**To:** mechanical design
**Subject:** kick-off, wafer transport module for the 200 mm inspection station

The station needs a module that takes one wafer at a time from a cassette or chuck on its left, carries it in a straight line on a vacuum fork, and hands it over above its own base. We build 60 a year.

**Positions** (from the middle of the mounting holes)
- Mounting: four M6 on 328 x 160 mm.
- Cassette or chuck axis 420 mm left, hand-over axis 50 mm left, both 38 mm behind. The fork's wafer plane, before lifting, is 248 mm ± 1 above the mounting face; the station sets cassette and chuck to suit.
- The cassette frame has two 25 mm bores, 142 mm apart and 20 mm up, with M6 screws from above at 303 and 327 mm. Tie into them; some stations need this on the right end.
- With the fork home, gates close over the base: above 120 mm height, stay within 210 mm left and 240 mm right.

**Handling**
- Wafer 200 mm, 53 g; cassette pitch 6.35 mm; chuck up to 80 mm across.
- Lift 3 mm in the cassette, 6 mm at the chuck. Either height must hold if the air fails.
- Hold-down at least 10 N.
- Fork position in steps of 0.3 mm or finer.
- 250 transfers an hour.
- At least 3 mm between the wafer and fixed parts of the module.

**Cleanliness:** cleanroom, 20 to 25 °C. No metal or elastomer touches the wafer; nothing that rolls or rubs lies above it.

**Station supplies:** 12 V DC, one 24 V chopper driver for a stepping motor (1.2 A a phase), switched air at 0.45 MPa, vacuum at -60 kPa. Control and guarding are the station's. The module reports end positions, lift height, grip and wafer presence.

**Slot mapping:** send a level infrared beam through the cassette, five slots above the fork's wafer plane. The receiver is ours.

**Mass:** at most 13 kg, so that one person can change it.

The designer's answer:

## What the cassette and the gates leave

A wafer is 0.725 mm thick, so a 6.35 mm pitch leaves 5.6 mm between wafers. A fork 2.3 mm thick over its pads has 3.3 mm of that to move in. Entering 1.5 mm under its wafer, it keeps 1.8 mm over the one below, and a 3 mm lift then raises the wafer by 1.5 mm. Anything thicker than the fork must stay outside the stack of wafers.

The stroke is 420 - 50 = 370 mm. The gates leave 450 mm for whatever makes it.

## A stroke longer than the room for its rail

A single fixed slide is the simplest answer. Two size 9 guide blocks 46 mm apart take 75 mm, and stops with end plates take about 27 mm at each end: 370 + 75 + 54 = 499 mm. That does not fit. Below 120 mm it would, but the carriage would then carry the fork on a mast about 130 mm high.

So the slide telescopes. A lower housing, 374 mm long, carries an upper housing, 338 mm long, which moves 194 mm. The fork's carriage moves another 194 mm in the upper housing. The price is a second set of guides in the overhang.

The station drives only one motor, so a belt makes the second motion. It runs round two pulleys in the upper housing. One run is clamped to the lower housing and the other to the carriage, so the fork goes twice as far as the slide.

The vacuum tube must follow the same path. It lies on a sheave beside the left pulley, at the belt's pitch radius, so it neither stretches nor slackens. That is why the arm pulleys have 64 teeth: the tube, 4 mm thick, bends at 20.4 mm. On a 30-tooth pulley it would bend at 9.5 mm.

## Fine steps from a 200-step motor

The fork doubles every step of the slide, so the slide may move 0.15 mm a step, or 30 mm a motor turn. A 30-tooth pulley of 2 mm pitch on the shaft gives 60 mm. A 15-tooth pulley would just give 30 mm, but its tooth roots lie on 7.5 mm, which leaves 0.6 mm of wall round the 6.35 mm shaft.

A 28:70 gear pair before a 30-tooth pulley gives 60 / 2.5 = 24 mm a turn: 0.12 mm a step at the slide and 0.24 mm at the fork. With 0.2 N m running, half the size 23 motor's holding torque, the slide gets 0.2 x 2π / 0.024 = 52 N, or about 45 N after losses.

## Two heights that do not depend on air

A second motor has no driver. An upright cylinder could lift the roughly 4 kg, but would let the wafer down when its air fails.

Instead a cylinder lying on the deck pushes a cam along a roller on the lifting part. The cam's closed slot has three level dwells, at 0, 3 and 6 mm, joined by ramps that rise 3 mm in 8. The roller's path is level for 1.7 mm to each side of a dwell, so weight cannot push the cam back.

A 16 mm bore at 0.45 MPa gives 90 N, and the ramp turns that into 90 x 8 / 3 = 240 N before friction, against about 40 N of weight. A dual-stroke cylinder of 15 and 30 mm reaches all three dwells. The cam is 420 stainless, hardened, with its slot wire-cut afterwards.

The lift runs on two upright rails 184 mm apart, with four blocks. They stand behind an aluminium channel, 6 mm thick, whose front shelters valve, manifold and vacuum switch.

## The fork

Metal may not touch the wafer. PEEK could, but at the same section it sags about ninety times as much under the wafer as alumina (4 against 370 GPa). The fork is therefore alumina, 2 mm thick, with three lapped pads 0.3 mm high.

Each pad has a 12 mm bore: 3 x 113 mm² x 0.06 MPa = 20 N. Its 96 mm gap passes an 80 mm chuck with 8 mm on each side. The vacuum duct is ground into the underside and closed by a bonded steel foil.

Ceramic must not be bent by its screws, so the fork lies flat between an aluminium mount and a clamp. Four M3 screws at 0.6 N m press with about 1 kN each. Mount and clamp are cut back to a 110 mm radius, which clears the other wafers by 10 mm.

## Base and sensing post

A solid base of 510 x 184 x 40 mm would weigh 10 kg, most of the allowance. Ours has an 8 mm deck and rims, ribs and windows, about 3.5 kg. Milling it from plate would turn two thirds into chips, and die-casting tools do not suit 60 a year. It is sand-cast in A356 and milled where parts sit. Both ends are bored for the 25 mm tie rods.

A post in front carries the infrared emitter 31.7 mm above the pads, on a stem that turns for aiming. Under its cap hangs a sensor that sees the wafer's edge.

## Processes at 60 a year

- **Housings, carriers, brackets:** milled 6061, black anodised. Faces that set alignment share one set-up, and the larger inside corners suit 8 and 12 mm cutters.
- **Covers, feet, flags:** laser-cut, folded where needed.
- **Pins, rods, pulleys, gears:** turned; the pulleys come from toothed bar, and the gears are hobbed.
- **Bought:** guides, belts, bearings, motor, cylinder, floating joint, valve, vacuum switch, sensors and fittings.

## Order of assembly

1. Rods and channel go on the base, then guide bars, lift rails, the cam drive's sole plate and the lift plate.
2. The rest of the cam drive and the cylinder follow. The roller is screwed in through the cam's slot.
3. The lower housing is hung on the lift plate. Its belt is looped round both loose pulleys, and the three slide onto their pins together.
4. Saddle, beam, arm belt, carriage and covers follow.
5. The mount's foot is skimmed if the pads are not level with the feet; then the fork is clamped.
6. Pneumatics, post and wiring come last.

## Check against the brief

- **Reach and hand-over:** met. The fork can go from 40 to 428 mm left, and the stops lie beyond both positions.
- **Wafer plane:** met as drawn, 247.8 mm, which leaves 0.8 mm down and 1.2 mm up for tolerances; to be measured at assembly.
- **Mounting and tie:** met, with feet on 328 x 160 mm, and rods 142 mm apart, 20 mm up and tapped at 303 and 327 mm, at either end.
- **Gates:** met, 187 mm of 210 left and at most 217 mm of 240 right.
- **Cassette and chuck:** the chuck is met, with 8 mm on each side. In the cassette, 1.5 mm above the fork and 1.8 mm below it are left for sag and levelling; to be tested at full reach.
- **Lift:** 3 and 6 mm by the cam; repeatability to be tested.
- **Air failure:** met against weight, on the dwells. Between them, on a ramp, the lift can sink to the next dwell. At 3 mm both sides of the cylinder hold air, and if the lowering side empties last it can push the cam back. The station's valves must vent that side first; this is still to be asked.
- **Hold-down:** met, 20 N, and still 12 N at the vacuum switch's -35 kPa, against 10 N.
- **Step:** met, 0.24 mm against 0.3 mm.
- **250 an hour:** to be tested. Out and back at 300 mm/s takes 2 x 370 / 300 = 2.5 s of the 14.4 s available, before starts, stops and lift.
- **Wafer clearance:** met, 4 mm at the sensor plate against 3 mm.
- **Cleanliness:** contact and drive position met. The upper housing is open below and has a 14.5 mm slot for the carriage's neck, so particle counts are to be tested. From 20 to 25 °C, 428 mm of aluminium grows by only 0.05 mm; what the motor's heat adds is to be measured.
- **Supplies:** met for one motor, 12 V and vacuum. The lift needs three switched air lines; whether the station has them is to be asked.
- **Reports:** lift height and the ends of the slide's travel are met by slot sensors; the cassette and hand-over positions lie just inside those ends and are counted in motor steps. Wafer presence is to be tested: at the hand-over position the sensor looks at a spot only about 2.5 mm inside the wafer's edge. Grip is to be tested: the vacuum switch must tell an empty fork from a held wafer behind a 0.8 mm orifice.
- **Mapping beam:** height met; aim and signal to be tested.
- **Mass:** met by estimate, 11.4 kg of 13 kg.

The slide has no brake. Only winding current holds it, so it can be pushed by hand when the power is off. If the module were tipped endways while it is carried, slide and fork could run out and strike or pinch whoever holds it. An M4 screw therefore locks the saddle to the lower housing for carrying. It goes down through an 8 mm hole in the rear cover and is tightened on the saddle, so that its head stands in the hole. The arm belt, which is clamped to the lower housing, then holds the fork too. Even 100 N, more than twice the weight of the whole lifting part, presses the head on the 1.5 mm cover with only 100 / (7 x 1.5) = 9.5 MPa, and its 5052-H32 yields at about 190 MPa.

The screw goes in before the module is unbolted and comes out before the power is switched on. In between it is kept in a tapped hole at the right end of the base.

design.py (build123d, millimetres) builds the pieces and their assembly, and ends with product, the parts list, where each made piece names the folder of its shop programs. Its other words: bodies: what moves as one, the first standing still; joins: how the copies of a body hold; joints: a tree, each at 0 in the pose drawn; stops: copies that meet at the end of a range; couples: gears, screws, belts and cables; followers: pushed along until they touch; order: each copy with the way it comes from, and how far; show: about six seconds of the product at work; stands: false if it is held, hung or bolted down; mounted: what a wall, door or bench holds; pushed: stays until it is moved on; part_of: the larger machine; yearly: how many are made in a year; spec: the ratings, loads, sizes and flows of such a product; drives: what moves each axis; tools: tool points with their payload; harnesses: wires and cables with their ends, holds and runs, cut to length. Part 1 of 5:

FILE: design.py
"""Telescopic transport for 200 mm wafers: cam lift, belt-driven slide and a stroke-doubling vacuum fork."""

import math
from functools import cache
from typing import NamedTuple

from build123d import *


UP, DOWN = Vector(0, 0, 1), Vector(0, 0, -1)
FRONT, BACK = Vector(0, -1, 0), Vector(0, 1, 0)
LEFT, RIGHT = Vector(-1, 0, 0), Vector(1, 0, 0)
ZERO = Vector(0, 0, 0)
BOTH = (-1, 1)
CUT = Mode.SUBTRACT

# ---------------------------------------------------------------- standard sizes
CAP, PAN, SUNK, GRUB = "ISO4762", "ISO7045", "ISO10642", "ISO4026"
PITCH = {2: 0.4, 2.5: 0.45, 3: 0.5, 4: 0.7, 5: 0.8, 6: 1, 10: 1}
CLEARANCE = {2: 2.4, 2.5: 2.9, 3: 3.4, 4: 4.5, 5: 5.5, 6: 6.6}
COUNTERBORE = {3: 6, 4: 8, 5: 9.5, 6: 11}
CAP_HEAD = {2: (3.8, 1.5), 2.5: (4.5, 2), 3: (5.5, 2.5), 4: (7, 3), 5: (8.5, 4), 6: (10, 5)}  # diameter, key
PAN_HEAD = {2: (4, 1.6), 2.5: (5, 2.1), 3: (5.6, 2.4)}  # diameter, height
WASHER = {3: (3.2, 7, 0.5), 4: (4.3, 9, 0.8), 5: (5.3, 10, 1), 6: (6.4, 12, 1.6)}
BEARING = {685: (5, 6.9, 11, 5), 625: (5, 8.5, 16, 5)}  # bore, inner ring, outside, width
BEARING_W, CLIP_T, CLIP_GROOVE = BEARING[685][3], 0.7, 0.75  # DIN 6799 clip 4
PRESS, RING_PLAY = 0.04, 0.04  # what is pressed on a spigot closes the seat under it by up to 0.03, so the outer rings are bonded in afterwards
BEARING_SEAT, RING_SHOULDER, CLIP_ROOT = 4.994, 6.5, 4  # the seat is ground to 5 g5: the inner rings stand still, and slide on by hand
RAIL_W, RAIL_H, RAIL_PITCH, RAIL_END, RAIL_SEAT = 9, 6.5, 20, 7.5, 3  # size 9 miniature ball guide
BLOCK_L, BLOCK_W, GUIDE_H, BLOCK_TAP, BLOCK_GRIP = 28.9, 20, 10, 3, 2.5  # the screws end 0.5 short of the floor of a block's holes
BLOCK_HOLES = [(5 * i, 7.5 * j) for i in BOTH for j in BOTH]
SHOULDER = 1  # the milled edge that each rail lies against
BELT_PITCH, BELT_W, BELT_T, BELT_CORD = 2, 6, 0.8, 0.25  # 2GT toothed belt
TOOTH_H, CROWN_R, FLANK_R, FLANK_OFF, ROOT_R, GROOVE_PLAY = 0.75, 0.555, 1, 0.4, 0.15, 0.02  # 2GT tooth form
DOWEL_PRESS, DOWEL_PLAY, REAM_STOCK = 0.02, 0.03, 0.2
MOTOR_SQUARE, MOTOR_PILOT, MOTOR_SEAT, MOTOR_SHAFT, SHAFT_FLAT = 47.14, 38.1, 38.15, 6.35, 2.9  # NEMA 23
BOARD_T, COVER_T, STRIP_T, FLAG_T = 1.6, 1.5, 3, 1  # covers are folded, strips are flat
FOLD_GAP, FOLD_R = 0.3, 2  # under a cover's fold, and the corner that it passes
SEAL_BORE, PASSAGE = 3, 2
SEAL_SEAT = {1: (5.4, 0.75), 1.5: (6.7, 1.15)}  # O-rings 3 x 1 and 3 x 1.5: diameter, depth; squeezed 25% and 23% when the faces meet
STOP_HEAD, STOP_THREAD = 6, 20
RELIEF, STUD_SHORT = 1.3, 0.2  # a stud's thread relief, and how far it ends inside its wall
PORT_DRILL, SMALL_PORT_TAP = {3: 2.5, 5: 4.2}, 4  # M3 and M5 air ports
STUD_WASHER_T = WASHER[6][2]  # takes the relief of an M6 stud, so that its whole wall carries thread
MILLED_R = {8: 4.5, 12: 6.5}  # inside corners, by cutter
WAFER_D, WAFER_CLEAR = 200, 10


class Screws(NamedTuple):
    """A set of like screws. seats: where heads or washers bear; out: the way the heads face; grip: from there to the tapped piece."""

    kind: str
    m: float
    length: float
    out: Vector
    seats: list
    grip: float
    washer: bool = False

    @property
    def lift(self):
        return WASHER[self.m][2] if self.washer else 0


class Dowels(NamedTuple):
    """ISO 2338 pins, two to a joint that they locate. seats: on its face; out and proud: the way and how far they stand out of the piece that holds them."""

    out: Vector
    seats: list
    d: float = 4
    length: float = 10
    proud: float = 5

    @property
    def tight(self):
        return round(self.d - DOWEL_PRESS, 2)

    @property
    def free(self):
        return round(self.d + DOWEL_PLAY, 2)


def facing(way, points):
    """A place at each point, with its z along way."""
    return [Location(Plane(Vector(p), x_dir=BACK if abs(way.X) > 0.99 else RIGHT - way * way.X, z_dir=way)) for p in points]


def moved(points, by):
    return [Vector(p) + by for p in points]


def spot(place, *point):
    return (place * Pos(*point)).position


def polar(radius, angle):
    return radius * math.cos(math.radians(angle)), radius * math.sin(math.radians(angle))


def tip_radius(teeth):
    return round(teeth * BELT_PITCH / math.tau - BELT_CORD, 2)


def clip_axis(d):
    return CLIP_PAD_T + 0.1 + d / 2


def rail_holes(count):
    return [RAIL_PITCH * (k - (count - 1) / 2) for k in range(count)]


def rail_screws(rails, count, out):
    return Screws(CAP, 3, 8, out, [spot(rail, x, 0, RAIL_SEAT) for rail in rails for x in rail_holes(count)], RAIL_SEAT)


def block_screws(blocks, out):
    return Screws(CAP, 3, 5, out, [spot(place, x, y, GUIDE_H + BLOCK_GRIP) for place in blocks for x, y in BLOCK_HOLES], BLOCK_GRIP)


# ---------------------------------------------------------------- base
BASE_L, BASE_W, BASE_CORNER_R = 510, 184, 0.5
RIM_Z, RIB_Z, DECK_Z, PAD_Z, END_Z = 2, 5, 30, 32, 40
WALL, RIB, CAST_R, CREST_R, DRAFT, THROUGH_DECK = 8, 7, 3, 1, 1.5, 13
STEP_X, BAY_X, GRIP_X, LIP_X, GRIP_W = 200, 214, 223, 252, 102
MID_BAY_X, MID_BAY_Y, SIDE_BAY_X, CROSS_RIB_X, FORK_RIB_X = 28, 72, 152, 157, 62
FOOT_X, FOOT_Y, FOOT_D, BOSS_D, FOOT_HOLE, FOOT_SEAT_D = 164, 80, 18, 22.5, 7, 13  # each foot blends into its boss
FOOT_SEAT_H, ROD_SCREW_SUNK, LIP_R, LIP_M = 7, 6, 8.5, 4
LIP_W = GRIP_W + 5  # the lip's cut runs out over the upright edges of the hand recess, and bevels them
FEET = [(i * FOOT_X, j * FOOT_Y, 0) for i in BOTH for j in BOTH]
INNER_WINDOW, OUTER_WINDOW = (120, 40), (197, 61)  # the free edge in x, the half width
PAD = (-104, 104, -75, 72)
NOTCH_W, NOTCH_Y, NOTCH_BEVEL, NOTCH_R = 52, 84, 2, 1.5  # round inside corners
ROD_D, ROD_Y, ROD_Z, ROD_L = 25, 71, 20, 125
ROD_HOLES, ROD_HOST_HOLES, ROD_TAP, ROD_PLAY = (8, 32), (88, 112), 12, 0.04
ROD_X, ROD_BORE_L, ROD_PILOT = BAY_X + 1, BASE_L / 2 - BAY_X + 1, ROD_D - 0.5
ROD_SCREWS = Screws(CAP, 6, 12, UP, [(-ROD_X - x, s * ROD_Y, END_Z - ROD_SCREW_SUNK) for s in BOTH for x in ROD_HOLES], 1.5)
END_HOLES, LIP_HOLES = ([(s * x, y, END_Z) for s in BOTH for y in (-30, 0, 30)] for x in (208, 228))
SPARE_HOLES = [(16 * i, 68 * j, PAD_Z) for i in BOTH for j in BOTH] + [(5, 67, PAD_Z)]
OPEN_CLIP_AT, LEAD_CLIP_AT = Vector(-136, -59, DECK_Z), Vector(141, -56, DECK_Z)

# ---------------------------------------------------------------- channel and pneumatics
CHANNEL_L, CHANNEL_W, CHANNEL_H, CHANNEL_T, CHANNEL_R, CHANNEL_TIP_R = 215, 60, 128, 6, 3, 0.8
CHANNEL_AT = Vector(0, -15, PAD_Z)
WEB_Y, SHELF_Z, ROOF_Z = CHANNEL_AT.Y - CHANNEL_T, PAD_Z + CHANNEL_T, PAD_Z + CHANNEL_H
CHANNEL_SCREWS = Screws(CAP, 6, 16, UP, [(91 * s, y, SHELF_Z) for s in BOTH for y in (-61, -34)], CHANNEL_T, True)
CHANNEL_DOWELS = Dowels(UP, [(55 * s, -47.5, PAD_Z) for s in BOTH])
WEB_HOLE_AT, WEB_HOLE_D = Vector(98, WEB_Y, 131.5), 2

MANIFOLD_AT, MANIFOLD, MANIFOLD_TAP, MANIFOLD_DRILLED = Vector(54, -47.5, SHELF_Z), (74, 12, 13), 3.5, 8.5
PORT_XS = [15 * (k - 1.5) for k in range(4)]  # vacuum, lower, full lift, half lift
INLETS = moved([(x, -MANIFOLD[1] / 2, MANIFOLD[2] / 2) for x in PORT_XS], MANIFOLD_AT)
OUTLETS = moved([(x, 0, MANIFOLD[2]) for x in PORT_XS], MANIFOLD_AT)
MANIFOLD_SCREWS = Screws(CAP, 3, 18, UP, moved([(33 * s, 0, MANIFOLD[2]) for s in BOTH], MANIFOLD_AT), MANIFOLD[2])
PORT_THREAD, NUT_FITTING_L, PUSH_IN_L = 3, 11, 12
BARB_HEX, BARB_NECK, BARB_L, BARB_DS, BARB_BORE = 3, 6, 9, (2.6, 3.1, 2.3), 1.6  # for hose 4 x 2.5: shank, crest and tip
ORIFICE = 0.8  # ahead of the vacuum switch's tapping, so that an empty fork reads about -10 kPa

VALVE_AT, VALVE_W = Vector(-56, -54.5, 45), 27
VALVE_CAP_H, VALVE_BODY_H, VALVE_H = 4.5, 39, 81
COIL_LID_H, COIL_SEAM, COIL_STUD_AT, COIL_STUD_D = 4, 0.4, (8.5, -VALVE_W / 2, VALVE_H - 2), 2.4
VALVE_FOOT_AT, VALVE_FOOT_T, VALVE_FOOT_L, VALVE_FOOT_SLOPE = Vector(VALVE_AT.X, VALVE_AT.Y, SHELF_Z), 1.2, 54, 60
VALVE_RISE = VALVE_AT.Z - SHELF_Z - VALVE_FOOT_T
VALVE_HEEL = VALVE_W / 2 + VALVE_RISE / math.tan(math.radians(VALVE_FOOT_SLOPE))
VALVE_FOOT_LINE = [(-VALVE_FOOT_L / 2, 0), (-VALVE_HEEL, 0), (-VALVE_W / 2, VALVE_RISE), (VALVE_W / 2, VALVE_RISE), (VALVE_HEEL, 0), (VALVE_FOOT_L / 2, 0)]
VALVE_OUT, VALVE_HOLES = VALVE_AT + (0, -VALVE_W / 2, 16), [(-10.5, 30.5), (10.5, 20.5)]
VALVE_IN, VALVE_VENT = (VALVE_AT + (0, VALVE_W / 2, z) for z in (29.5, 11))
VALVE_LEAD_AT = VALVE_AT + (9, 0, VALVE_H + 1.5)
ELBOW_OFF, ELBOW_L = 10, 15
ELBOWS = [Location(Plane(at, x_dir=UP.rotate(Axis.Y, lean), z_dir=way)) for at, way, lean in ((VALVE_OUT, FRONT, 38), (VALVE_IN, BACK, 102))]
VALVE_SCREWS = Screws(PAN, 3, 5, DOWN, moved([(9 * s, 9 * s, -VALVE_FOOT_T) for s in BOTH], VALVE_AT), VALVE_FOOT_T)
VALVE_FOOT_SCREWS = Screws(CAP, 3, 6, UP, [(VALVE_AT.X + 22.5 * s, VALVE_AT.Y, SHELF_Z + VALVE_FOOT_T) for s in BOTH], VALVE_FOOT_T, True)

SWITCH_AT, SWITCH = Vector(71.5, WEB_Y, 84), (24, 14, 25)
SWITCH_MIDDLE = SWITCH_AT + FRONT * SWITCH[1] / 2
SWITCH_PORT, SWITCH_LEAD_AT = SWITCH_MIDDLE + (4.5, 0, SWITCH[2] / 2), SWITCH_MIDDLE + (-5, 0, -SWITCH[2] / 2)
SWITCH_FILTER_AT, SWITCH_NIPPLE_AT = (SWITCH_MIDDLE + (-SWITCH[0] / 2, 0, z) for z in (4.5, -5.5))
SWITCH_SCREWS = Screws(PAN, 2.5, 20, FRONT, moved([(9 * s, -SWITCH[1], 9.5 * s) for s in BOTH], SWITCH_AT), SWITCH[1])

JUNCTION_AT, JUNCTION, JUNCTION_TAP, ROOF_HOLE = Vector(-21, -67.5, ROOF_Z), (50, 13, 12), 4.5, 10.5
JUNCTION_IN, JUNCTION_SENSE = JUNCTION_AT + (-17, 0, 0), JUNCTION_AT + (5, 0, 0)
JUNCTION_OUT = JUNCTION_AT + (-JUNCTION[0] / 2, 0, 6.5)
JUNCTION_SCREWS = Screws(CAP, 3, 16, UP, moved([(x, 0, JUNCTION[2]) for x in (15.5, 21.5)], JUNCTION_AT), JUNCTION[2])

# ---------------------------------------------------------------- lift
LIFT, CAM_STROKE, RAMP, RAMP_R = 6, 30, 8, 10  # the roller's path is level for 1.7 to each side of a dwell
BAR_X, BAR_L, BAR_T, BAR_IN, BAR_OUT = 92, 116, 6, 6, 15
BAR_Z = PAD_Z + CHANNEL_H / 2
BAR_SCREW_X, BAR_SCREW_PITCH = 101.5, 43
BAR_SCREWS = Screws(CAP, 5, 12, FRONT, [(s * BAR_SCREW_X, WEB_Y, BAR_Z + k * BAR_SCREW_PITCH) for s in BOTH for k in (-1, 0, 1)], CHANNEL_T, True)
BAR_DOWEL_OFF = 52
BAR_DOWELS = Dowels(BACK, [(i * BAR_SCREW_X, CHANNEL_AT.Y, BAR_Z + j * BAR_DOWEL_OFF) for i in BOTH for j in BOTH], d=3, length=8, proud=4.5)
LIFT_HOLES = 6
LIFT_RAILS = [Location(Plane((s * BAR_X, CHANNEL_AT.Y + BAR_T, BAR_Z), x_dir=UP * s, z_dir=BACK)) for s in BOTH]
LIFT_BLOCKS = [rail * Pos(30 * s, 0, 0) for rail in LIFT_RAILS for s in BOTH]
LIFT_RAIL_SCREWS, LIFT_BLOCK_SCREWS = rail_screws(LIFT_RAILS, LIFT_HOLES, BACK), block_screws(LIFT_BLOCKS, BACK)
LIFT_PLATE_AT, LIFT_PLATE = Vector(0, CHANNEL_AT.Y + BAR_T + GUIDE_H, 52), (210, 6, 106)
LIFT_PLATE_R, LIFT_WINDOW_L, LIFT_WINDOW_ZS, LIFT_WINDOW_R = 4, 90, (36, 88), 8

SOLE_AT, SOLE_L, SOLE_T, SOLE_YS, LUG_T = Vector(44, 32.5, PAD_Z), 128, 8, (-32, 46), 6
SOLE_PITCH, SOLE_ROW = 48, 25.5
SOLE_SCREWS = Screws(CAP, 5, 12, UP, moved([(SOLE_PITCH * k, SOLE_ROW * s, 2.8) for k in (-1, 0, 1) for s in BOTH], SOLE_AT), 2.8)
SOLE_DOWELS = Dowels(UP, moved([(SOLE_PITCH / 2 * s, -SOLE_ROW * s, 0) for s in BOTH], SOLE_AT))
CAM_HOLES, CAM_RAIL = 5, Location(SOLE_AT + UP * SOLE_T)
TABLE_AT, TABLE_L, TABLE_W, TABLE_T, TABLE_PAD_H = SOLE_AT + (-CAM_STROKE / 2, 0, SOLE_T + GUIDE_H), 60, 23, 6, 12
TABLE_BACK, TABLE_WEB = 24.5, 1.5  # the web lies under the push rod's nut
CAM_BLOCKS = [Location(TABLE_AT + (15 * s, 0, -GUIDE_H)) for s in BOTH]
CAM_RAIL_SCREWS, CAM_BLOCK_SCREWS = rail_screws([CAM_RAIL], CAM_HOLES, UP), block_screws(CAM_BLOCKS, UP)
CAM_AT, CAM_L, CAM_W, CAM_H, CAM_R, CAM_LOW = TABLE_AT + UP * TABLE_T, 59, 8, 35, 6, 8
CAM_SLOT_L, ROLLER_PLAY = 50, 0.2
CAM_SCREWS = Screws(CAP, 3, 6, DOWN, moved([(26 * s, 0, -2.8) for s in BOTH], CAM_AT), 2.8)
ROLLER_R, ROLLER_W, ROLLER_PIN_D = BEARING[625][2] / 2, BEARING[625][3], 12
ROLLER_AT = Vector(SOLE_AT.X, SOLE_AT.Y, CAM_AT.Z + CAM_LOW + ROLLER_R)
ROLLER_PIN_AT = Vector(ROLLER_AT.X, LIFT_PLATE_AT.Y + LIFT_PLATE[1], ROLLER_AT.Z)
ROLLER_STUD, ROLLER_FLATS = LIFT_PLATE[1] + STUD_WASHER_T, (10, (4, 12))  # flats: across, from and to
CAM_STOPS = [Vector(SOLE_AT.X + s * (TABLE_L + CAM_STROKE) / 2, SOLE_AT.Y, TABLE_AT.Z + TABLE_T / 2) for s in BOTH]
CAM_FLAG_AT, CAM_FLAG_L, TAB_W, CAM_SENSOR_Y = TABLE_AT + (10, 12, TABLE_PAD_H), 38, 2, 70
VANE_Y = CAM_SENSOR_Y - CAM_FLAG_AT.Y - FLAG_T / 2
CAM_FLAG_LINE = [(0, 0), (VANE_Y, 0), (VANE_Y, -7.5)]
CAM_FLAG_SCREWS = Screws(PAN, 2.5, 6, UP, moved([(14 * s, 4, FLAG_T) for s in BOTH], CAM_FLAG_AT), FLAG_T)

CYLINDER_AT, CYLINDER_D, CYLINDER_L, CYLINDER_SQ = Vector(-84, 50, 57), 17, 104, 18
NOSE_L, PISTON_ROD_OUT, PISTON_THREAD = 8, 28, 15
CYLINDER_PORTS = moved([(x, 0, CYLINDER_SQ / 2) for x in (-8, -54, -86)], CYLINDER_AT)  # lower, full lift, half lift
RESTRICTOR_H, RESTRICTOR_L, NEEDLES = 8, 16, [(0, 0, 12.5), (9.5, 0, 14)]
CYLINDER_FOOT_T, CYLINDER_FOOT_W, NOSE_HOLE = 2.5, 44, 10.2
CYLINDER_FOOT_LINE = [(0, 11), (0, PAD_Z - CYLINDER_AT.Z), (22, PAD_Z - CYLINDER_AT.Z)]
CYLINDER_FOOT_SCREWS = Screws(CAP, 5, 12, UP, [(-70, CYLINDER_AT.Y + 15 * s, PAD_Z + CYLINDER_FOOT_T) for s in BOTH], CYLINDER_FOOT_T)
JOINT_AT, JOINT_D, JOINT_L, JOINT_TAP, JOINT_STUD = CYLINDER_AT + RIGHT * (PISTON_ROD_OUT - 6), 16, 22, 7, 12.5  # M5 floating joint
PUSH_ROD_AT = JOINT_AT + RIGHT * (JOINT_L + 4)
PUSH_ROD_L, PUSH_STUD = TABLE_AT.X - TABLE_L / 2 - PUSH_ROD_AT.X, 13
PUSH_ROD_D, PUSH_M, PUSH_TAP, PUSH_FLATS = 10, 5, 12, (8, (18, 28))

# ---------------------------------------------------------------- lower housing and slide
REACH, HOME = 190, 4  # the slide's travel to the left and to the right
LOWER_AT, LOWER_L, LOWER_W, LOWER_H = Vector(0, 5, 101.5), 374, 31, 97
BODY_H, BODY_WALL, BODY_FLOOR, BODY_ROOM_H, BODY_STEP_Z, BODY_TOP_W, END_T = 77, 6, 4, 65, 59, 22, 5
BODY_L, BODY_W = LOWER_L - 2 * END_T, LOWER_W - COVER_T
INSIDE_Y, PLATE_RECESS, PIN_ROOM = LOWER_AT.Y + BODY_WALL, ROLLER_PIN_AT.Y - LOWER_AT.Y, 3
BODY_SCREWS = Screws(CAP, 4, 10, BACK, [(60 * s, INSIDE_Y, z) for s in BOTH for z in (114, 146)], INSIDE_Y - ROLLER_PIN_AT.Y)
END_PLATE_HOLES = [(8, 5), (22, 5), (16, 70)]
END_PLATE_SCREWS = [Screws(CAP, 3, 6, RIGHT * s, moved([(s * (BODY_L / 2 + 1.8), y, z) for y, z in END_PLATE_HOLES], LOWER_AT), 1.8) for s in BOTH]
END_PLATE_AT = [LOWER_AT + RIGHT * s * (LOWER_L - END_T) / 2 for s in BOTH]
STRIP_AT = LOWER_AT + UP * BODY_H
STRIP_SCREWS = Screws(PAN, 2.5, 8, FRONT, moved(END_PLATE_AT, Vector(0, -STRIP_T, BODY_H + 5)), STRIP_T)
REAR_COVER_AT, REAR_COVER_LIP = LOWER_AT + BACK * BODY_W, 19
REAR_COVER_LINE = [(COVER_T, 0), (COVER_T, LOWER_H), (-REAR_COVER_LIP, LOWER_H)]
REAR_COVER_SCREWS = Screws(PAN, 2.5, 6, BACK, [p + (0, LOWER_W, z) for p in END_PLATE_AT for z in (14, 48, 82)], COVER_T)

MOTOR_AT, MOTOR_D, MOTOR_L, MOTOR_FLANGE = Vector(150, LOWER_AT.Y, 147), 57, 51, 5
STACK_D, MOTOR_STACK, OUTLET_W, OUTLET_DEEP = 56, (14, 36), 11, 5  # the leads come out of a notch in the rear cap
OUTLET_AT, OUTLET_WAY = MOTOR_AT + (0, -46, 2.5 - MOTOR_D / 2), BACK.rotate(Axis.X, -30)
MOTOR_SCREWS = Screws(CAP, 4, 10, FRONT, moved([(i * MOTOR_SQUARE / 2, -MOTOR_FLANGE, j * MOTOR_SQUARE / 2) for i in BOTH for j in BOTH], MOTOR_AT), MOTOR_FLANGE)
SPARE_BODY_HOLES = [(x, LOWER_AT.Y, MOTOR_AT.Z + s * MOTOR_SQUARE / 2) for x, s in ((-MOTOR_AT.X, -1), (-MOTOR_AT.X, 1), (-98, 1), (107, 1))]
MODULE, PINION_TEETH, WHEEL_TEETH, WHEEL_FACE, BACKLASH = 0.5, 28, 70, 4, 0.05
SMALL_TEETH, LARGE_TEETH = 30, 64
PULLEY_L, PULLEY_BORE, SPIGOT_L, FLANGE_T, SMALL_SPIGOT, LARGE_SPIGOT = 14, 9.5, 5, 1.5, 15, 20
FLANGE_RISE, FLARE = 1.5, 0.4
BELT_OFF = (SPIGOT_L + PULLEY_L - FLANGE_T) / 2
IDLER_PLATE_XS, IDLER_PLATE_H, IDLER_PLATE_T, IDLER_SUNK, IDLER_PLAY = (-29.5, 8), 16, 6, 2, 0.2
IDLER_COLLAR, PIN_COLLAR_D, PIN_FLATS = 2, 10, 8
GEAR_PIN, IDLER_PIN = (BODY_WALL - STUD_SHORT, IDLER_PLATE_T - IDLER_SUNK + IDLER_COLLAR), (IDLER_PLATE_T - STUD_SHORT, IDLER_COLLAR)  # stud, collar
DRIVE_AT = Vector(MOTOR_AT.X - MODULE * (PINION_TEETH + WHEEL_TEETH) / 2, INSIDE_Y + GEAR_PIN[1], MOTOR_AT.Z)
SLIDE_SPAN = 270  # a belt of 600
IDLER_AT = DRIVE_AT + LEFT * SLIDE_SPAN
GEAR_PIN_AT, IDLER_PLATE_AT = Vector(DRIVE_AT.X, INSIDE_Y, DRIVE_AT.Z), Vector(IDLER_AT.X, INSIDE_Y - IDLER_SUNK, IDLER_AT.Z)
IDLER_SCREWS = Screws(CAP, 3, 10, FRONT, [(x, LOWER_AT.Y, MOTOR_AT.Z) for x in (-170, -159)], BODY_WALL - IDLER_SUNK, True)
TENSION = 1.5  # an idler's adjustment each way
PINION_HUB, PINION_HUB_D, PINION_FACE = 6, 12.5, 6
PINION_AT = Vector(MOTOR_AT.X, DRIVE_AT.Y - PINION_HUB - 0.5, MOTOR_AT.Z)
PINION_PLACE = facing(BACK, [PINION_AT])[0] * Rot(0, 0, 180 / PINION_TEETH)
PINION_GRUBS = [facing(way, [way * (SHAFT_FLAT + 3) + UP * PINION_HUB / 2])[0] for way in (RIGHT, BACK)]

SLIDE_HOLES, SLIDE_RAIL = 16, Location(LOWER_AT + (0, 13, BODY_H - SHOULDER))
SADDLE_AT, SADDLE_L, SADDLE_T = spot(SLIDE_RAIL, (REACH - HOME) / 2, 0, GUIDE_H), 126, 8
SADDLE_YS, UPRIGHT_L, OVERHANG_Z = (-11.5, 13), 70, LOWER_AT.Z + LOWER_H + 1 - SADDLE_AT.Z
SLIDE_BLOCKS = [Location(SADDLE_AT + (45 * s, 0, -GUIDE_H)) for s in BOTH]
SLIDE_RAIL_SCREWS, SLIDE_BLOCK_SCREWS = rail_screws([SLIDE_RAIL], SLIDE_HOLES, UP), block_screws(SLIDE_BLOCKS, UP)
SLIDE_STOPS = [Vector(s * (SADDLE_L + REACH + HOME) / 2, SADDLE_AT.Y, SADDLE_AT.Z + 3.5) for s in BOTH]
CARRY_SCREW = Screws(CAP, 4, 6, UP, [END_HOLES[-1]], 0)  # drawn where it is kept; for carrying it locks the saddle, with its head in the rear cover's hole
CARRY_AT, CARRY_HOLE = SADDLE_AT + (24, 5, SADDLE_T), 8
CLAMP_L, CLAMP_W, CLAMP_T, CLAMP_PITCH, CLAMP_TEETH = 16, 14, 3.2, 9.2, 9
CLAMP_CHANNEL, CLAMP_LAND = 9, BELT_T - 0.1  # the lands close on metal when the belt's back is squeezed by 0.1
CLAMP_GROOVE_W, CLAMP_GROOVE, CLAMP_LIP = 1.1, 0.8, 0.2
DRIVE_ARM_AT = Vector(SADDLE_AT.X, DRIVE_AT.Y + BELT_OFF, DRIVE_AT.Z + tip_radius(SMALL_TEETH) + BELT_T)
DRIVE_ARM_L, DRIVE_ARM_YS, DRIVE_PAD_T = 20, (28, 33.5), 8
DRIVE_ARM_SCREWS = Screws(CAP, 3, 8, BACK, [(SADDLE_AT.X + 5 * s, DRIVE_ARM_YS[0] + 2.3, SADDLE_AT.Z + SADDLE_T / 2) for s in BOTH], 2.3)
EAR_L, EAR_Y = 20, 30  # the flag hangs beside the clamp and behind the belt
SLIDE_FLAG_AT = Vector(DRIVE_ARM_AT.X - (DRIVE_ARM_L + EAR_L) / 2, EAR_Y, DRIVE_ARM_AT.Z + DRIVE_PAD_T / 2)
SLIDE_FLAG_SCREWS = Screws(PAN, 2.5, 6, BACK, moved([(5 * s, FLAG_T, 0) for s in BOTH], SLIDE_FLAG_AT), FLAG_T)

SLOT_BOARD, SLOT_BOARD_HOLES, SLOT_X, SLOT_SOCKET_X = (32, 16), (-12.5, 3), -5, 10
SLOT_WINDOW, PIN_WINDOW = (9, 16), (6, 12)  # in the lower body's floor: for a slot sensor, and for its socket's pins
SLOT_LEADS = [(1.27 * i, 5 * j) for i in BOTH for j in BOTH]
SLIDE_SENSOR_Y, TRIP, SLOT_SPACER, SLIDE_FLAG_W, VANE_H, FLAG_CRANK = 25.5, 1, 8, 18, 7, 30
SLIDE_SPACER = 1  # nylon, keeps the slide boards' copper off the earthed body
SLIDE_BOARDS = [Location((x, SLIDE_SENSOR_Y, LOWER_AT.Z - SLIDE_SPACER), (180, 0, 0)) for x in (-146, 142)]
CAM_BOARDS = [Location((CAM_FLAG_AT.X + CAM_STROKE / 2 + s * ((CAM_FLAG_L - TAB_W) / 2 - SLOT_X), CAM_SENSOR_Y, PAD_Z + SOLE_T + SLOT_SPACER + BOARD_T), (180, 0, 90 - 90 * s)) for s in BOTH]
SLIDE_BOARD_SCREWS = Screws(PAN, 2.5, 6, DOWN, [spot(b, x, 0, BOARD_T) for b in SLIDE_BOARDS for x in SLOT_BOARD_HOLES], BOARD_T + SLIDE_SPACER)
CAM_BOARD_SCREWS = Screws(PAN, 2.5, 16, UP, [spot(b, x, 0, 0) for b in CAM_BOARDS for x in SLOT_BOARD_HOLES], BOARD_T + SLOT_SPACER)

# ---------------------------------------------------------------- upper housing and arm
UPPER_AT, UPPER_L, UPPER_W, UPPER_H = Vector(44, 0, 188), 338, 47.5, 51
BEAM_W, BEAM_H, END_WALL, CHEEK_T, CHEEK_X, SEAM_X, END_BLOCK_H = 18, 32, 8, 6.5, 118, 128, UPPER_H - COVER_T - FOLD_GAP
BEAM_L, BEAM_WEB, END_POCKET, END_POCKET_H, END_POCKET_R = UPPER_L - 2 * END_WALL, 4, 6.5, 43, 9.5
BEAM_POCKET_XS, BEAM_POCKET_ZS = [(-130, -66), (-60, 4), (86, 130)], (4, 22)
BEAM_JOINT_AT, BEAM_SCREW_PITCH, UPRIGHT_T = Vector(SADDLE_AT.X, UPPER_AT.Y, 209), 18, 14
BEAM_SCREWS = Screws(CAP, 4, 20, BACK, moved([(BEAM_SCREW_PITCH * (k - 1.5), UPRIGHT_T, 0) for k in range(4)], BEAM_JOINT_AT), UPRIGHT_T)
BEAM_DOWELS = Dowels(BACK, [BEAM_JOINT_AT + RIGHT * s * BEAM_SCREW_PITCH for s in BOTH])
END_BLOCK_AT = [UPPER_AT + RIGHT * s * BEAM_L / 2 for s in BOTH]
END_BLOCK_SCREWS = [Screws(CAP, 3, 10, RIGHT * s, [p + (4.8 * s, -BEAM_W / 2, z) for z in (7, 26)], 4.8) for s, p in zip(BOTH, END_BLOCK_AT)]
TOP_STRIP_AT, BELT_COVER_AT = UPPER_AT + (0, STRIP_T - UPPER_W, BEAM_H), UPPER_AT + (0, STRIP_T - UPPER_W, 0)
LID_AT, LID_H, NECK_CLEAR = UPPER_AT + UP * BEAM_H, UPPER_H - BEAM_H, 1
LID_LINE = [(COVER_T, 0), (COVER_T, LID_H), (STRIP_T + FOLD_GAP - UPPER_W, LID_H)]
COVER_SCREW_X = 123
TOP_STRIP_SCREWS = Screws(PAN, 3, 6, FRONT, moved([(s * COVER_SCREW_X, -STRIP_T, LID_H / 2) for s in BOTH], TOP_STRIP_AT), STRIP_T)
BELT_COVER_SCREWS = Screws(PAN, 3, 6, FRONT, moved([(s * COVER_SCREW_X, -STRIP_T, BEAM_H / 2) for s in BOTH], BELT_COVER_AT), STRIP_T)
END_WALL_XS = [s * (UPPER_L - END_WALL) / 2 for s in BOTH]
LID_SCREWS = Screws(PAN, 2.5, 6, BACK, moved([(x, COVER_T, z) for x in END_WALL_XS for z in (4, 10)], LID_AT), COVER_T)

ARM_SPAN = 288  # a belt of 704
ARM_COLLAR, ARM_COLLAR_D, ARM_SHANK_D, ARM_SHANK_L, ARM_SHANK_PLAY, ARM_SEAT_L = 3, 14, 8, 12, 0.04, 12.5
ARM_PIN_TAPS = (4, 7), (2, 4.5)  # shank and tip: size and depth
ARM_PIN_TIP, SLEEVE_PLAY = UPPER_W - BEAM_W - CHEEK_T - ARM_COLLAR - PULLEY_L, 0.1  # from the pulley to the cheek, and the left pulley's end play
ARM_PINS = [UPPER_AT + (s * ARM_SPAN / 2, -BEAM_W, 18.5) for s in BOTH]
ARM_PULLEYS = moved(ARM_PINS, FRONT * (ARM_COLLAR + PULLEY_L))
ARM_PIN_SCREWS = Screws(CAP, 4, 12, BACK, moved(ARM_PINS, BACK * BEAM_W), BEAM_W - ARM_SHANK_L, True)
PIN_TIP_SCREW = Screws(SUNK, 2, 10, FRONT, [ARM_PINS[0] + FRONT * (UPPER_W - BEAM_W)], CHEEK_T)
ARM_BELT_Y, ARM_BELT_R = ARM_PULLEYS[0].Y + BELT_OFF, tip_radius(LARGE_TEETH) + BELT_T
TUBE_Y, TUBE_R, TUBE_D, SHEAVE_D = -36, round(tip_radius(LARGE_TEETH) + BELT_CORD, 1), 4, 44

BRACKET_AT, BRACKET_L, BRACKET_T, BRACKET_W, BRACKET_H = Vector(0, LOWER_AT.Y, 181.5), 190, 5, 23, 17
BRACKET_REBATE, BRACKET_STEP = STRIP_T + 0.5, STRIP_AT.Z - 0.5 - BRACKET_AT.Z  # room for the lower strip
BRACKET_SCREWS = Screws(CAP, 4, 12, FRONT, [(90 * s, LOWER_AT.Y - BRACKET_T, 170) for s in BOTH], BRACKET_T, True)
ANCHOR_AT, ANCHOR_BACK, ANCHOR_STEP = Vector(-22, ARM_BELT_Y, ARM_PINS[0].Z - ARM_BELT_R), 21, 1.5
ANCHOR_SCREWS = Screws(CAP, 3, 6, UP, [(x, -11, BRACKET_AT.Z + 1.5) for x in (-24, 2)], 1.5)
TOWER_X, TOWER_L, TOWER_W, TOWER_ZS = -4, 12, 8, (165, 191.5)
ANCHOR_IN, ANCHOR_OUT = Vector(TOWER_X, TUBE_Y, 172), Vector(TOWER_X, TUBE_Y, ARM_PINS[0].Z - TUBE_R)
ANCHOR_PLUG_AT = Vector(TOWER_X + 8, TUBE_Y, TOWER_ZS[0])

ARM_HOLES, ARM_RAIL = 15, Location(UPPER_AT + (0, -12, BEAM_H))
CARRIAGE_AT, CARRIAGE_XS, CARRIAGE_T = spot(ARM_RAIL, 100, 0, GUIDE_H), (-69, 38), 6
CARRIAGE_BACK, CARRIAGE_REBATE, CARRIAGE_NOTCH_X, CARRIAGE_NOTCH_Y = 10.5, 6.5, -51, -10.5  # the rear row of screws sits in the rebate
ARM_BLOCKS = [Location(CARRIAGE_AT + (23 * s, 0, -GUIDE_H)) for s in BOTH]
ARM_RAIL_SCREWS, ARM_BLOCK_SCREWS = rail_screws([ARM_RAIL], ARM_HOLES, UP), block_screws(ARM_BLOCKS, UP)
ARM_STOPS = moved([(x, -1.5, 2) for x in (CARRIAGE_NOTCH_X - REACH, CARRIAGE_XS[1] + HOME)], CARRIAGE_AT)
ARM_CLAMP_AT = Vector(CARRIAGE_AT.X, ARM_BELT_Y, ARM_PINS[0].Z + ARM_BELT_R)
CARRIAGE_IN, INLET_DRILLED, PASSAGE_LEAN, PASSAGE_L = Vector(108, TUBE_Y, ARM_PINS[0].Z + TUBE_R), 9, 40, 17
SPANNER_ROOM = (6, 16, 2.5)  # over the inlet's barb: long, wide, deep
PASSAGE_WAY = UP.rotate(Axis.Y, -PASSAGE_LEAN)
SPOT_FACE_D, SPOT_FACE_DEEP = 2.3, 1.2  # square to the passage; its mouth lies within the O-ring's bore
CLAMPS = [(DRIVE_ARM_AT, DOWN), (ANCHOR_AT, UP), (ARM_CLAMP_AT, DOWN)]
CLAMP_SCREWS = [Screws(CAP, 2.5, 8, way, [p + way * CLAMP_T + BACK * s * CLAMP_PITCH / 2 for s in BOTH], CLAMP_T) for p, way in CLAMPS]

# ---------------------------------------------------------------- fork, about the wafer's centre
FORK_AT, FORK_T, FORK_GAP = Vector(-48, 38, 245.5), 2, 96
FORK_TIP, FORK_SHOULDER, FORK_ROOT, FORK_FRONT, FORK_BACK = -16, 30, 159, -78, 71
ROOT_X, ROOT_W, MOUNT_T, FORK_CLAMP_T, FORK_CLAMP_BEVEL = 80, 60, 5.5, 4, 0.8
FITTING_PAD = 0.5  # the mount's foot on the neck, skimmed at assembly to level the fork by up to 0.2 degrees each way
NECK_Y, NECK_L, NECK_W = -73, 36, 8
PAD_CIRCLE, PAD_ANGLE, PAD_D, PAD_BORE, PAD_H = 60, 97, 16, 12, 0.3
DUCT_W, DUCT_DEEP, RECESS_W, FOIL_T, FOIL_PLAY, GLUE_LINE = 3, 1.1, 7, 0.3, 0.2, 0.1
FORK_PORT, WAFER_AT = (153, NECK_Y), FORK_AT + UP * (FORK_T + PAD_H)
MOUNT_AT, FORK_CLAMP_AT = FORK_AT + DOWN * MOUNT_T, FORK_AT + UP * FORK_T
NECK_SEAL, FORK_SEAL = 1, 1.5
PASSAGE_AT = MOUNT_AT + FORK_PORT + DOWN * SEAL_SEAT[NECK_SEAL][1]
MOUNT_SLOT_AT, MOUNT_SLOT = (129.5, FORK_FRONT, FITTING_PAD + 1.75), (1.5, 26, 1.2)  # wide, long, deep
MOUNT_SCREWS = Screws(CAP, 3, 8, UP, moved([(x, NECK_Y, 2) for x in (132, 141)], MOUNT_AT), 2)
MOUNT_DOWELS = Dowels(UP, moved([(x, NECK_Y) for x in (126, 147)], MOUNT_AT), d=3, length=8, proud=3.5)
FORK_DOWELS = Dowels(UP, moved([(119, -71), (136, -28)], FORK_AT), d=3, length=6, proud=1.8)
# The fork lies flat between mount and clamp, so its screws only compress the ceramic. They take threadlocker and 0.6 N m, crosswise; the first is beside the port.
FORK_SCREW_SUNK = 2.5
FORK_GRIP = FORK_T + FORK_CLAMP_T - FORK_SCREW_SUNK
FORK_SCREWS = Screws(PAN, 3, 8, UP, moved([(152, -61), (114, -26), (98, -70), (152, -26)], FORK_AT + UP * FORK_GRIP), FORK_GRIP)

# ---------------------------------------------------------------- post
POST_W, POST_T, POST_H, POST_BEVEL = 50, 12, 248, 0.5
POST_AT = Vector(0, -NOTCH_Y - POST_T, RIM_Z)
POST_SCREWS = Screws(CAP, 6, 16, FRONT, moved([(-16.5, 6.5, 22.5), (16.5, 6.5, 22.5), (0, 6.5, 7)], POST_AT), POST_T - 6.5)
POST_CAP_AT, POST_CAP_X, POST_CAP_W, POST_CAP_T = POST_AT + UP * POST_H, -36, 30, 8
POST_CAP_SCREWS = Screws(CAP, 4, 12, UP, moved([(15 * s, POST_T / 2, 3.5) for s in BOTH], POST_CAP_AT), 3.5)
HANGER_AT, HANGER_XS, HANGER_T, HANGER_H = POST_CAP_AT + BACK * POST_CAP_W, (POST_CAP_X, 22), 6, 44
HANGER_SCREWS = Screws(CAP, 3, 14, UP, moved([(12 * s, -HANGER_T / 2, POST_CAP_T) for s in BOTH], HANGER_AT), POST_CAP_T)
HEAD_AT, HEAD, HEAD_TURN, STEM_D, STEM_L, STEM_IN = Vector(-25.5, -73, 264), (13, 20, 26), -28, 6, 18, 5
HEAD_PLACE = Location(HEAD_AT, (0, 0, HEAD_TURN))
HEAD_RECESS, HEAD_RECESS_YS, HEAD_RECESS_ZS, LAMP_BORE, APERTURE = 2, (-8.5, 4), (6.5, 20), 6.5, 3  # room for the board's parts and a 5 mm LED
LOCK_SCREW = Screws(CAP, 4, 8, LEFT, [(HEAD_AT.X - STEM_D / 2 - 8, HEAD_AT.Y, POST_CAP_AT.Z + POST_CAP_T / 2)], 0.5)
EMITTER_BOARD, EMITTER_HOLES = (20, 21), [(-7, 7.5), (7, 7.5), (7, -7.5)]
EMITTER_SEAT = Plane.YZ.offset(HEAD[0] / 2).location * Pos(0, HEAD[2] - EMITTER_BOARD[1] / 2)
EMITTER_PLACE = HEAD_PLACE * EMITTER_SEAT
EMITTER_SCREWS = Screws(PAN, 2, 6, Vector(*polar(1, HEAD_TURN)), [spot(EMITTER_PLACE, x, y, BOARD_T) for x, y in EMITTER_HOLES], BOARD_T)
BOARD_SPACER = 3
POST_BOARD, POST_BOARD_HOLES = (42, 36), [(17 * s, 13 * s) for s in BOTH]
POST_BOARD_PLACE = facing(FRONT, [HANGER_AT + (-4, -HANGER_T - BOARD_SPACER, -26)])[0]
POST_BOARD_SCREWS = Screws(PAN, 2.5, 10, FRONT, [spot(POST_BOARD_PLACE, x, y, BOARD_T) for x, y in POST_BOARD_HOLES], BOARD_T + BOARD_SPACER)
EYE_AT, EYE = HANGER_AT + (-28, 0, -20), (14, 12, 18)
EYE_SCREWS = Screws(CAP, 2, 16, BACK, moved([(4 * s, EYE[1], 0) for s in BOTH], EYE_AT), EYE[1])
MAIN_BOARD, MAIN_BOARD_HOLES = (28, 104), [(10 * i, 48 * j) for i in BOTH for j in BOTH]
TYPE_CODE = {"TYPE_1": 0, "TYPE_2": 0, "TYPE_4": 0, "TYPE_8": 1}  # tells the host the wafer size in inches
HOST_PAIRS = [*TYPE_CODE, "VACUUM", *["VIN"] * 6, "READY", "LIFT_B", "LIFT_A", "REACH", "HOME", "WAFER", "LAMP", "VALVE", "VALVE_OFF"]  # each twisted with a return
MAIN_BOARD_PLACE = facing(FRONT, [(15, WEB_Y - BOARD_SPACER, BAR_Z - 2)])[0]
MAIN_BOARD_SCREWS = Screws(PAN, 2.5, 10, FRONT, [spot(MAIN_BOARD_PLACE, x, y, BOARD_T) for x, y in MAIN_BOARD_HOLES], BOARD_T + BOARD_SPACER)
HOST_SOCKET_AT = (-3, -22)
HOST_SOCKET_PEGS = moved([(-8.7, 19.9 * s) for s in BOTH], Vector(HOST_SOCKET_AT))  # JST PUD, 40 ways

# ---------------------------------------------------------------- what holds the wiring
MOTOR_PLUG_PLACE, MOTOR_PLUG = Location((140, -12, DECK_Z + 1), (0, 0, 73)) * Rot(15, 0, 0), (27, 16, 15)
HOST_PLUG_AT, HOST_PLUG = Vector(-120, 0, DECK_Z), (11, 42, 6)
GROMMET_AT, GROMMET_D = Vector(-12, WEB_Y, 100), 12
LEADS_D, EMITTER_CABLE_D, LIFT_HOSES_D = 4.6, 3.4, 10
TIE_H, TIE_SQUEEZE, STRAP_W, STRAP_T, CLIP_PAD_T = 3.5, 0.6, 2.5, 1, 1
POST_CLIP_AT = Vector(-12, POST_AT.Y, 223)
HOSE_CLIP_AT = Vector(4, -NOTCH_Y, 92)
MOTOR_TIE_AT, LEAD_TIE_AT, LEAD_TIE_WAY = MOTOR_AT + FRONT * 20, Vector(195, -78, 64), DOWN.rotate(Axis.Y, 17)
TIE_MOUNTS = {  # the piece it sticks on, its place, the way its face looks, the way the wires run
    "host": ("Channel", Vector(-66, -33, SHELF_Z), UP, RIGHT),
    "hoses": ("Channel", Vector(-66, WEB_Y, 61), FRONT, RIGHT),
    "slide web": ("Channel", Vector(-27, CHANNEL_AT.Y, 70), BACK, UP),
    "lift web": ("Channel", Vector(GROMMET_AT.X, CHANNEL_AT.Y, 70), BACK, UP),
    "slide deck": ("Base", Vector(-70, 16, PAD_Z), UP, RIGHT),
    "lift deck": ("Base", Vector(-36, 30, PAD_Z), UP, BACK),
    "notch": ("Base", Vector(-34, 81, DECK_Z), UP, RIGHT),
    "rim": ("Base", Vector(62, 85.5, DECK_Z), UP, RIGHT),
    "under": ("Lower body", Vector(120, 11, LOWER_AT.Z), DOWN, RIGHT),
    "middle": ("Lower body", Vector(20, 14, LOWER_AT.Z), DOWN, RIGHT),
    "branch": ("Lower body", Vector(-85, 16, LOWER_AT.Z), DOWN, RIGHT),
    "upright": ("Post", Vector(11, -NOTCH_Y, 180), BACK, UP),
}
RING_T = 0.8
EARTH_SCREW = Screws(PAN, 3, 5, UP, [Vector(-97, 66, PAD_Z + RING_T)], RING_T)
BOND_SCREW = Screws(PAN, 3, 5, DOWN, [Vector(-167.5, 22, LOWER_AT.Z - RING_T)], RING_T)


# ================================================================ features
def block(xs, ys, zs, mode=Mode.ADD):
    with Locations((min(xs), min(ys), min(zs))):
        Box(abs(xs[1] - xs[0]), abs(ys[1] - ys[0]), abs(zs[1] - zs[0]), align=Align.MIN, mode=mode)


def span(size, middle=0):
    return middle - size / 2, middle + size / 2


def disc(d, z0, z1, mode=Mode.ADD):
    with Locations((0, 0, (z0 + z1) / 2)):
        Cylinder(d / 2, abs(z1 - z0), mode=mode)


def outline(corners, plane=Plane.XY):
    """A sketch through corners (u, v) or (u, v, radius)."""
    clockwise = sum(a[0] * b[1] - a[1] * b[0] for a, b in zip(corners, corners[1:] + corners[:1])) < 0
    with BuildSketch(plane) as sketch:
        Polygon(*[c[:2] for c in (corners[::-1] if clockwise else corners)], align=None)
        for u, v, radius in (c for c in corners if len(c) > 2):
            fillet(sketch.vertices().sort_by_distance((u, v, 0))[0], radius)
    return sketch.sketch


def rounded(us, vs, radius):
    return [(us[0], vs[0], radius), (us[1], vs[0], radius), (us[1], vs[1], radius), (us[0], vs[1], radius)]


def along_x(corners, xs, mode=Mode.ADD):
    extrude(outline(corners, Plane.YZ.offset(min(xs))), abs(xs[1] - xs[0]), dir=RIGHT, mode=mode)


def along_y(corners, ys, mode=Mode.ADD):
    extrude(outline(corners, Plane.XZ.offset(-min(ys))), abs(ys[1] - ys[0]), dir=BACK, mode=mode)


def along_z(corners, zs, mode=Mode.ADD):
    extrude(outline(corners, Plane.XY.offset(min(zs))), abs(zs[1] - zs[0]), dir=UP, mode=mode)


def turned(profile, mode=Mode.ADD):
    revolve(outline(profile, Plane.XZ), Axis.Z, mode=mode)


def hexagon(flats, zs, mode=Mode.ADD):
    along_z([polar(flats / math.sqrt(3), 60 * k) for k in range(6)], zs, mode)

def folded(line, t):
    """The section of a sheet that lies to the left of line, bent at an inner radius of its thickness."""
    points = [Vector(p) for p in line]
    normals = [UP.cross(b - a).normalized() for a, b in zip(points, points[1:])]
    near, far = [], []
    for p, a, b in zip(points, [normals[0], *normals], [*normals, normals[-1]]):
        q, turn = p + (a + b) * t / (1 + a.dot(b)), a.cross(b).Z
        radii = [(), ()] if abs(turn) < 1e-9 else [(2 * t,), (t,)] if turn > 0 else [(t,), (2 * t,)]
        near.append((p.X, p.Y, *radii[0]))
        far.append((q.X, q.Y, *radii[1]))
    return near + far[::-1]


@cache
def drill_shape(d, depth):
    with BuildPart() as tool:
        turned([(0, 0), (d / 2, 0), (d / 2, -depth), (0, -depth - 0.3 * d)])
    return tool.part


def bore(way, points, d, depth):
    """Flat-bottomed or through holes, from a face that looks along way."""
    with Locations(*facing(way, points)):
        disc(d, -depth, 0, CUT)


def drill(way, points, d, depth):
    with Locations(*facing(way, points)):
        add(drill_shape(d, depth), mode=CUT)


def tap(way, points, m, depth, through=False):
    bore(way, points, m, depth)
    if not through:
        drill(way, points, m - PITCH[m], depth + 2 * PITCH[m])


def ream(way, points, d, depth, pilot, beyond=0.5):
    bore(way, points, d, depth)
    drill(way, points, pilot, depth + beyond)


def slot(way, points, width, travel, depth):
    """Slots along x."""
    with BuildSketch(*[Plane(place) for place in facing(way, points)]) as sketch:
        SlotCenterToCenter(travel, width)
    extrude(sketch.sketch, depth, dir=-way, mode=CUT)


def pass_screws(screws, origin, sunk=0):
    """Clearance holes for a set of screws, counterbored up from their seats by sunk."""
    seats = moved(screws.seats, -origin)
    bore(screws.out, seats, CLEARANCE[screws.m], screws.grip)
    if sunk:
        bore(-screws.out, seats, COUNTERBORE[screws.m], sunk)
    if screws.kind == SUNK:
        drill_point = Align.CENTER, Align.CENTER, Align.MAX
        with Locations(*facing(screws.out, seats)):
            Cone(screws.m / 2, 1.12 * screws.m, 0.62 * screws.m, align=drill_point, mode=CUT)


def take_screws(screws, origin, through=0):
    """Tapped holes for a set of screws: blind, or through a wall that thick."""
    depth = through or math.ceil(2 * (screws.length - screws.lift - screws.grip + 1.5 * PITCH[screws.m])) / 2
    tap(screws.out, moved(screws.seats, -origin - screws.out * screws.grip), screws.m, depth, bool(through))


def pass_dowels(dowels, origin, through):
    bore(-dowels.out, moved(dowels.seats, -origin), dowels.free, through)


def take_dowels(dowels, origin):
    ream(dowels.out, moved(dowels.seats, -origin), dowels.tight, dowels.length - dowels.proud, dowels.d - REAM_STOCK)


# ================================================================ base
def cast_pocket(corners, z0, z1, floor=True):
    """The room that the sand leaves, drafted from z0 upward."""
    with BuildPart() as pocket:
        extrude(outline(corners, Plane.XY.offset(z0)), z1 - z0, taper=DRAFT)
        if floor:
            fillet(pocket.edges().group_by(Axis.Z)[-1], CAST_R)
    return pocket.part


def base_rooms():
    """The bays between the ribs, and their windows."""
    under, r = DECK_Z - WALL, CAST_R + 1
    bay_y, inner_x, outer_x = BASE_W / 2 - WALL, MID_BAY_X + WALL, CROSS_RIB_X + WALL
    slope = FOOT_Y / (FOOT_X - FORK_RIB_X)
    flank = RIB / 2 * math.hypot(1, slope) / slope  # half a slanted rib, along x
    wedge_y = (CROSS_RIB_X - FORK_RIB_X - flank) * slope
    side = [(inner_x, RIB / 2), (FORK_RIB_X - flank + RIB / 2 / slope, RIB / 2), (SIDE_BAY_X, (SIDE_BAY_X - FORK_RIB_X + flank) * slope), (SIDE_BAY_X, bay_y), (inner_x, bay_y)]
    rooms = [cast_pocket(rounded(span(2 * MID_BAY_X), span(2 * MID_BAY_Y), r), RIM_Z, under)]
    for i in BOTH:
        rooms += [cast_pocket([(i * (FORK_RIB_X + flank), 0, r + 2), (i * CROSS_RIB_X, -wedge_y, r), (i * CROSS_RIB_X, wedge_y, r)], RIM_Z, under),
                  cast_pocket(rounded((i * INNER_WINDOW[0], i * (CROSS_RIB_X - 1)), span(2 * INNER_WINDOW[1]), r), under - r, DECK_Z + 1, False)]
        for j in BOTH:
            rooms += [cast_pocket([(i * x, j * y, r) for x, y in side], RIM_Z, under),
                      cast_pocket(rounded((i * outer_x, i * BAY_X), (j * RIB / 2, j * bay_y), r), RIM_Z, under),
                      cast_pocket(rounded((i * (outer_x + 1), i * OUTER_WINDOW[0]), (j * (RIB / 2 + 1), j * OUTER_WINDOW[1]), CAST_R), under - r, DECK_Z + 1, False)]
    return rooms


def base_rim(length, width):
    """The frame that reaches below the ribs."""
    bay_y, inner_x, top = BASE_W / 2 - WALL, MID_BAY_X + WALL, RIB_Z + 2 * CREST_R
    corners = [(inner_x, MID_BAY_Y), (inner_x, bay_y), (BAY_X, bay_y)]
    with BuildPart() as rim:
        block(span(length), span(width), (RIM_Z, top))
        add(cast_pocket([(i * x, j * y, CAST_R + 1) for i, j in ((1, 1), (1, -1), (-1, -1), (-1, 1)) for x, y in corners[::i * j]], RIM_Z, top, False), mode=CUT)
    return rim.part
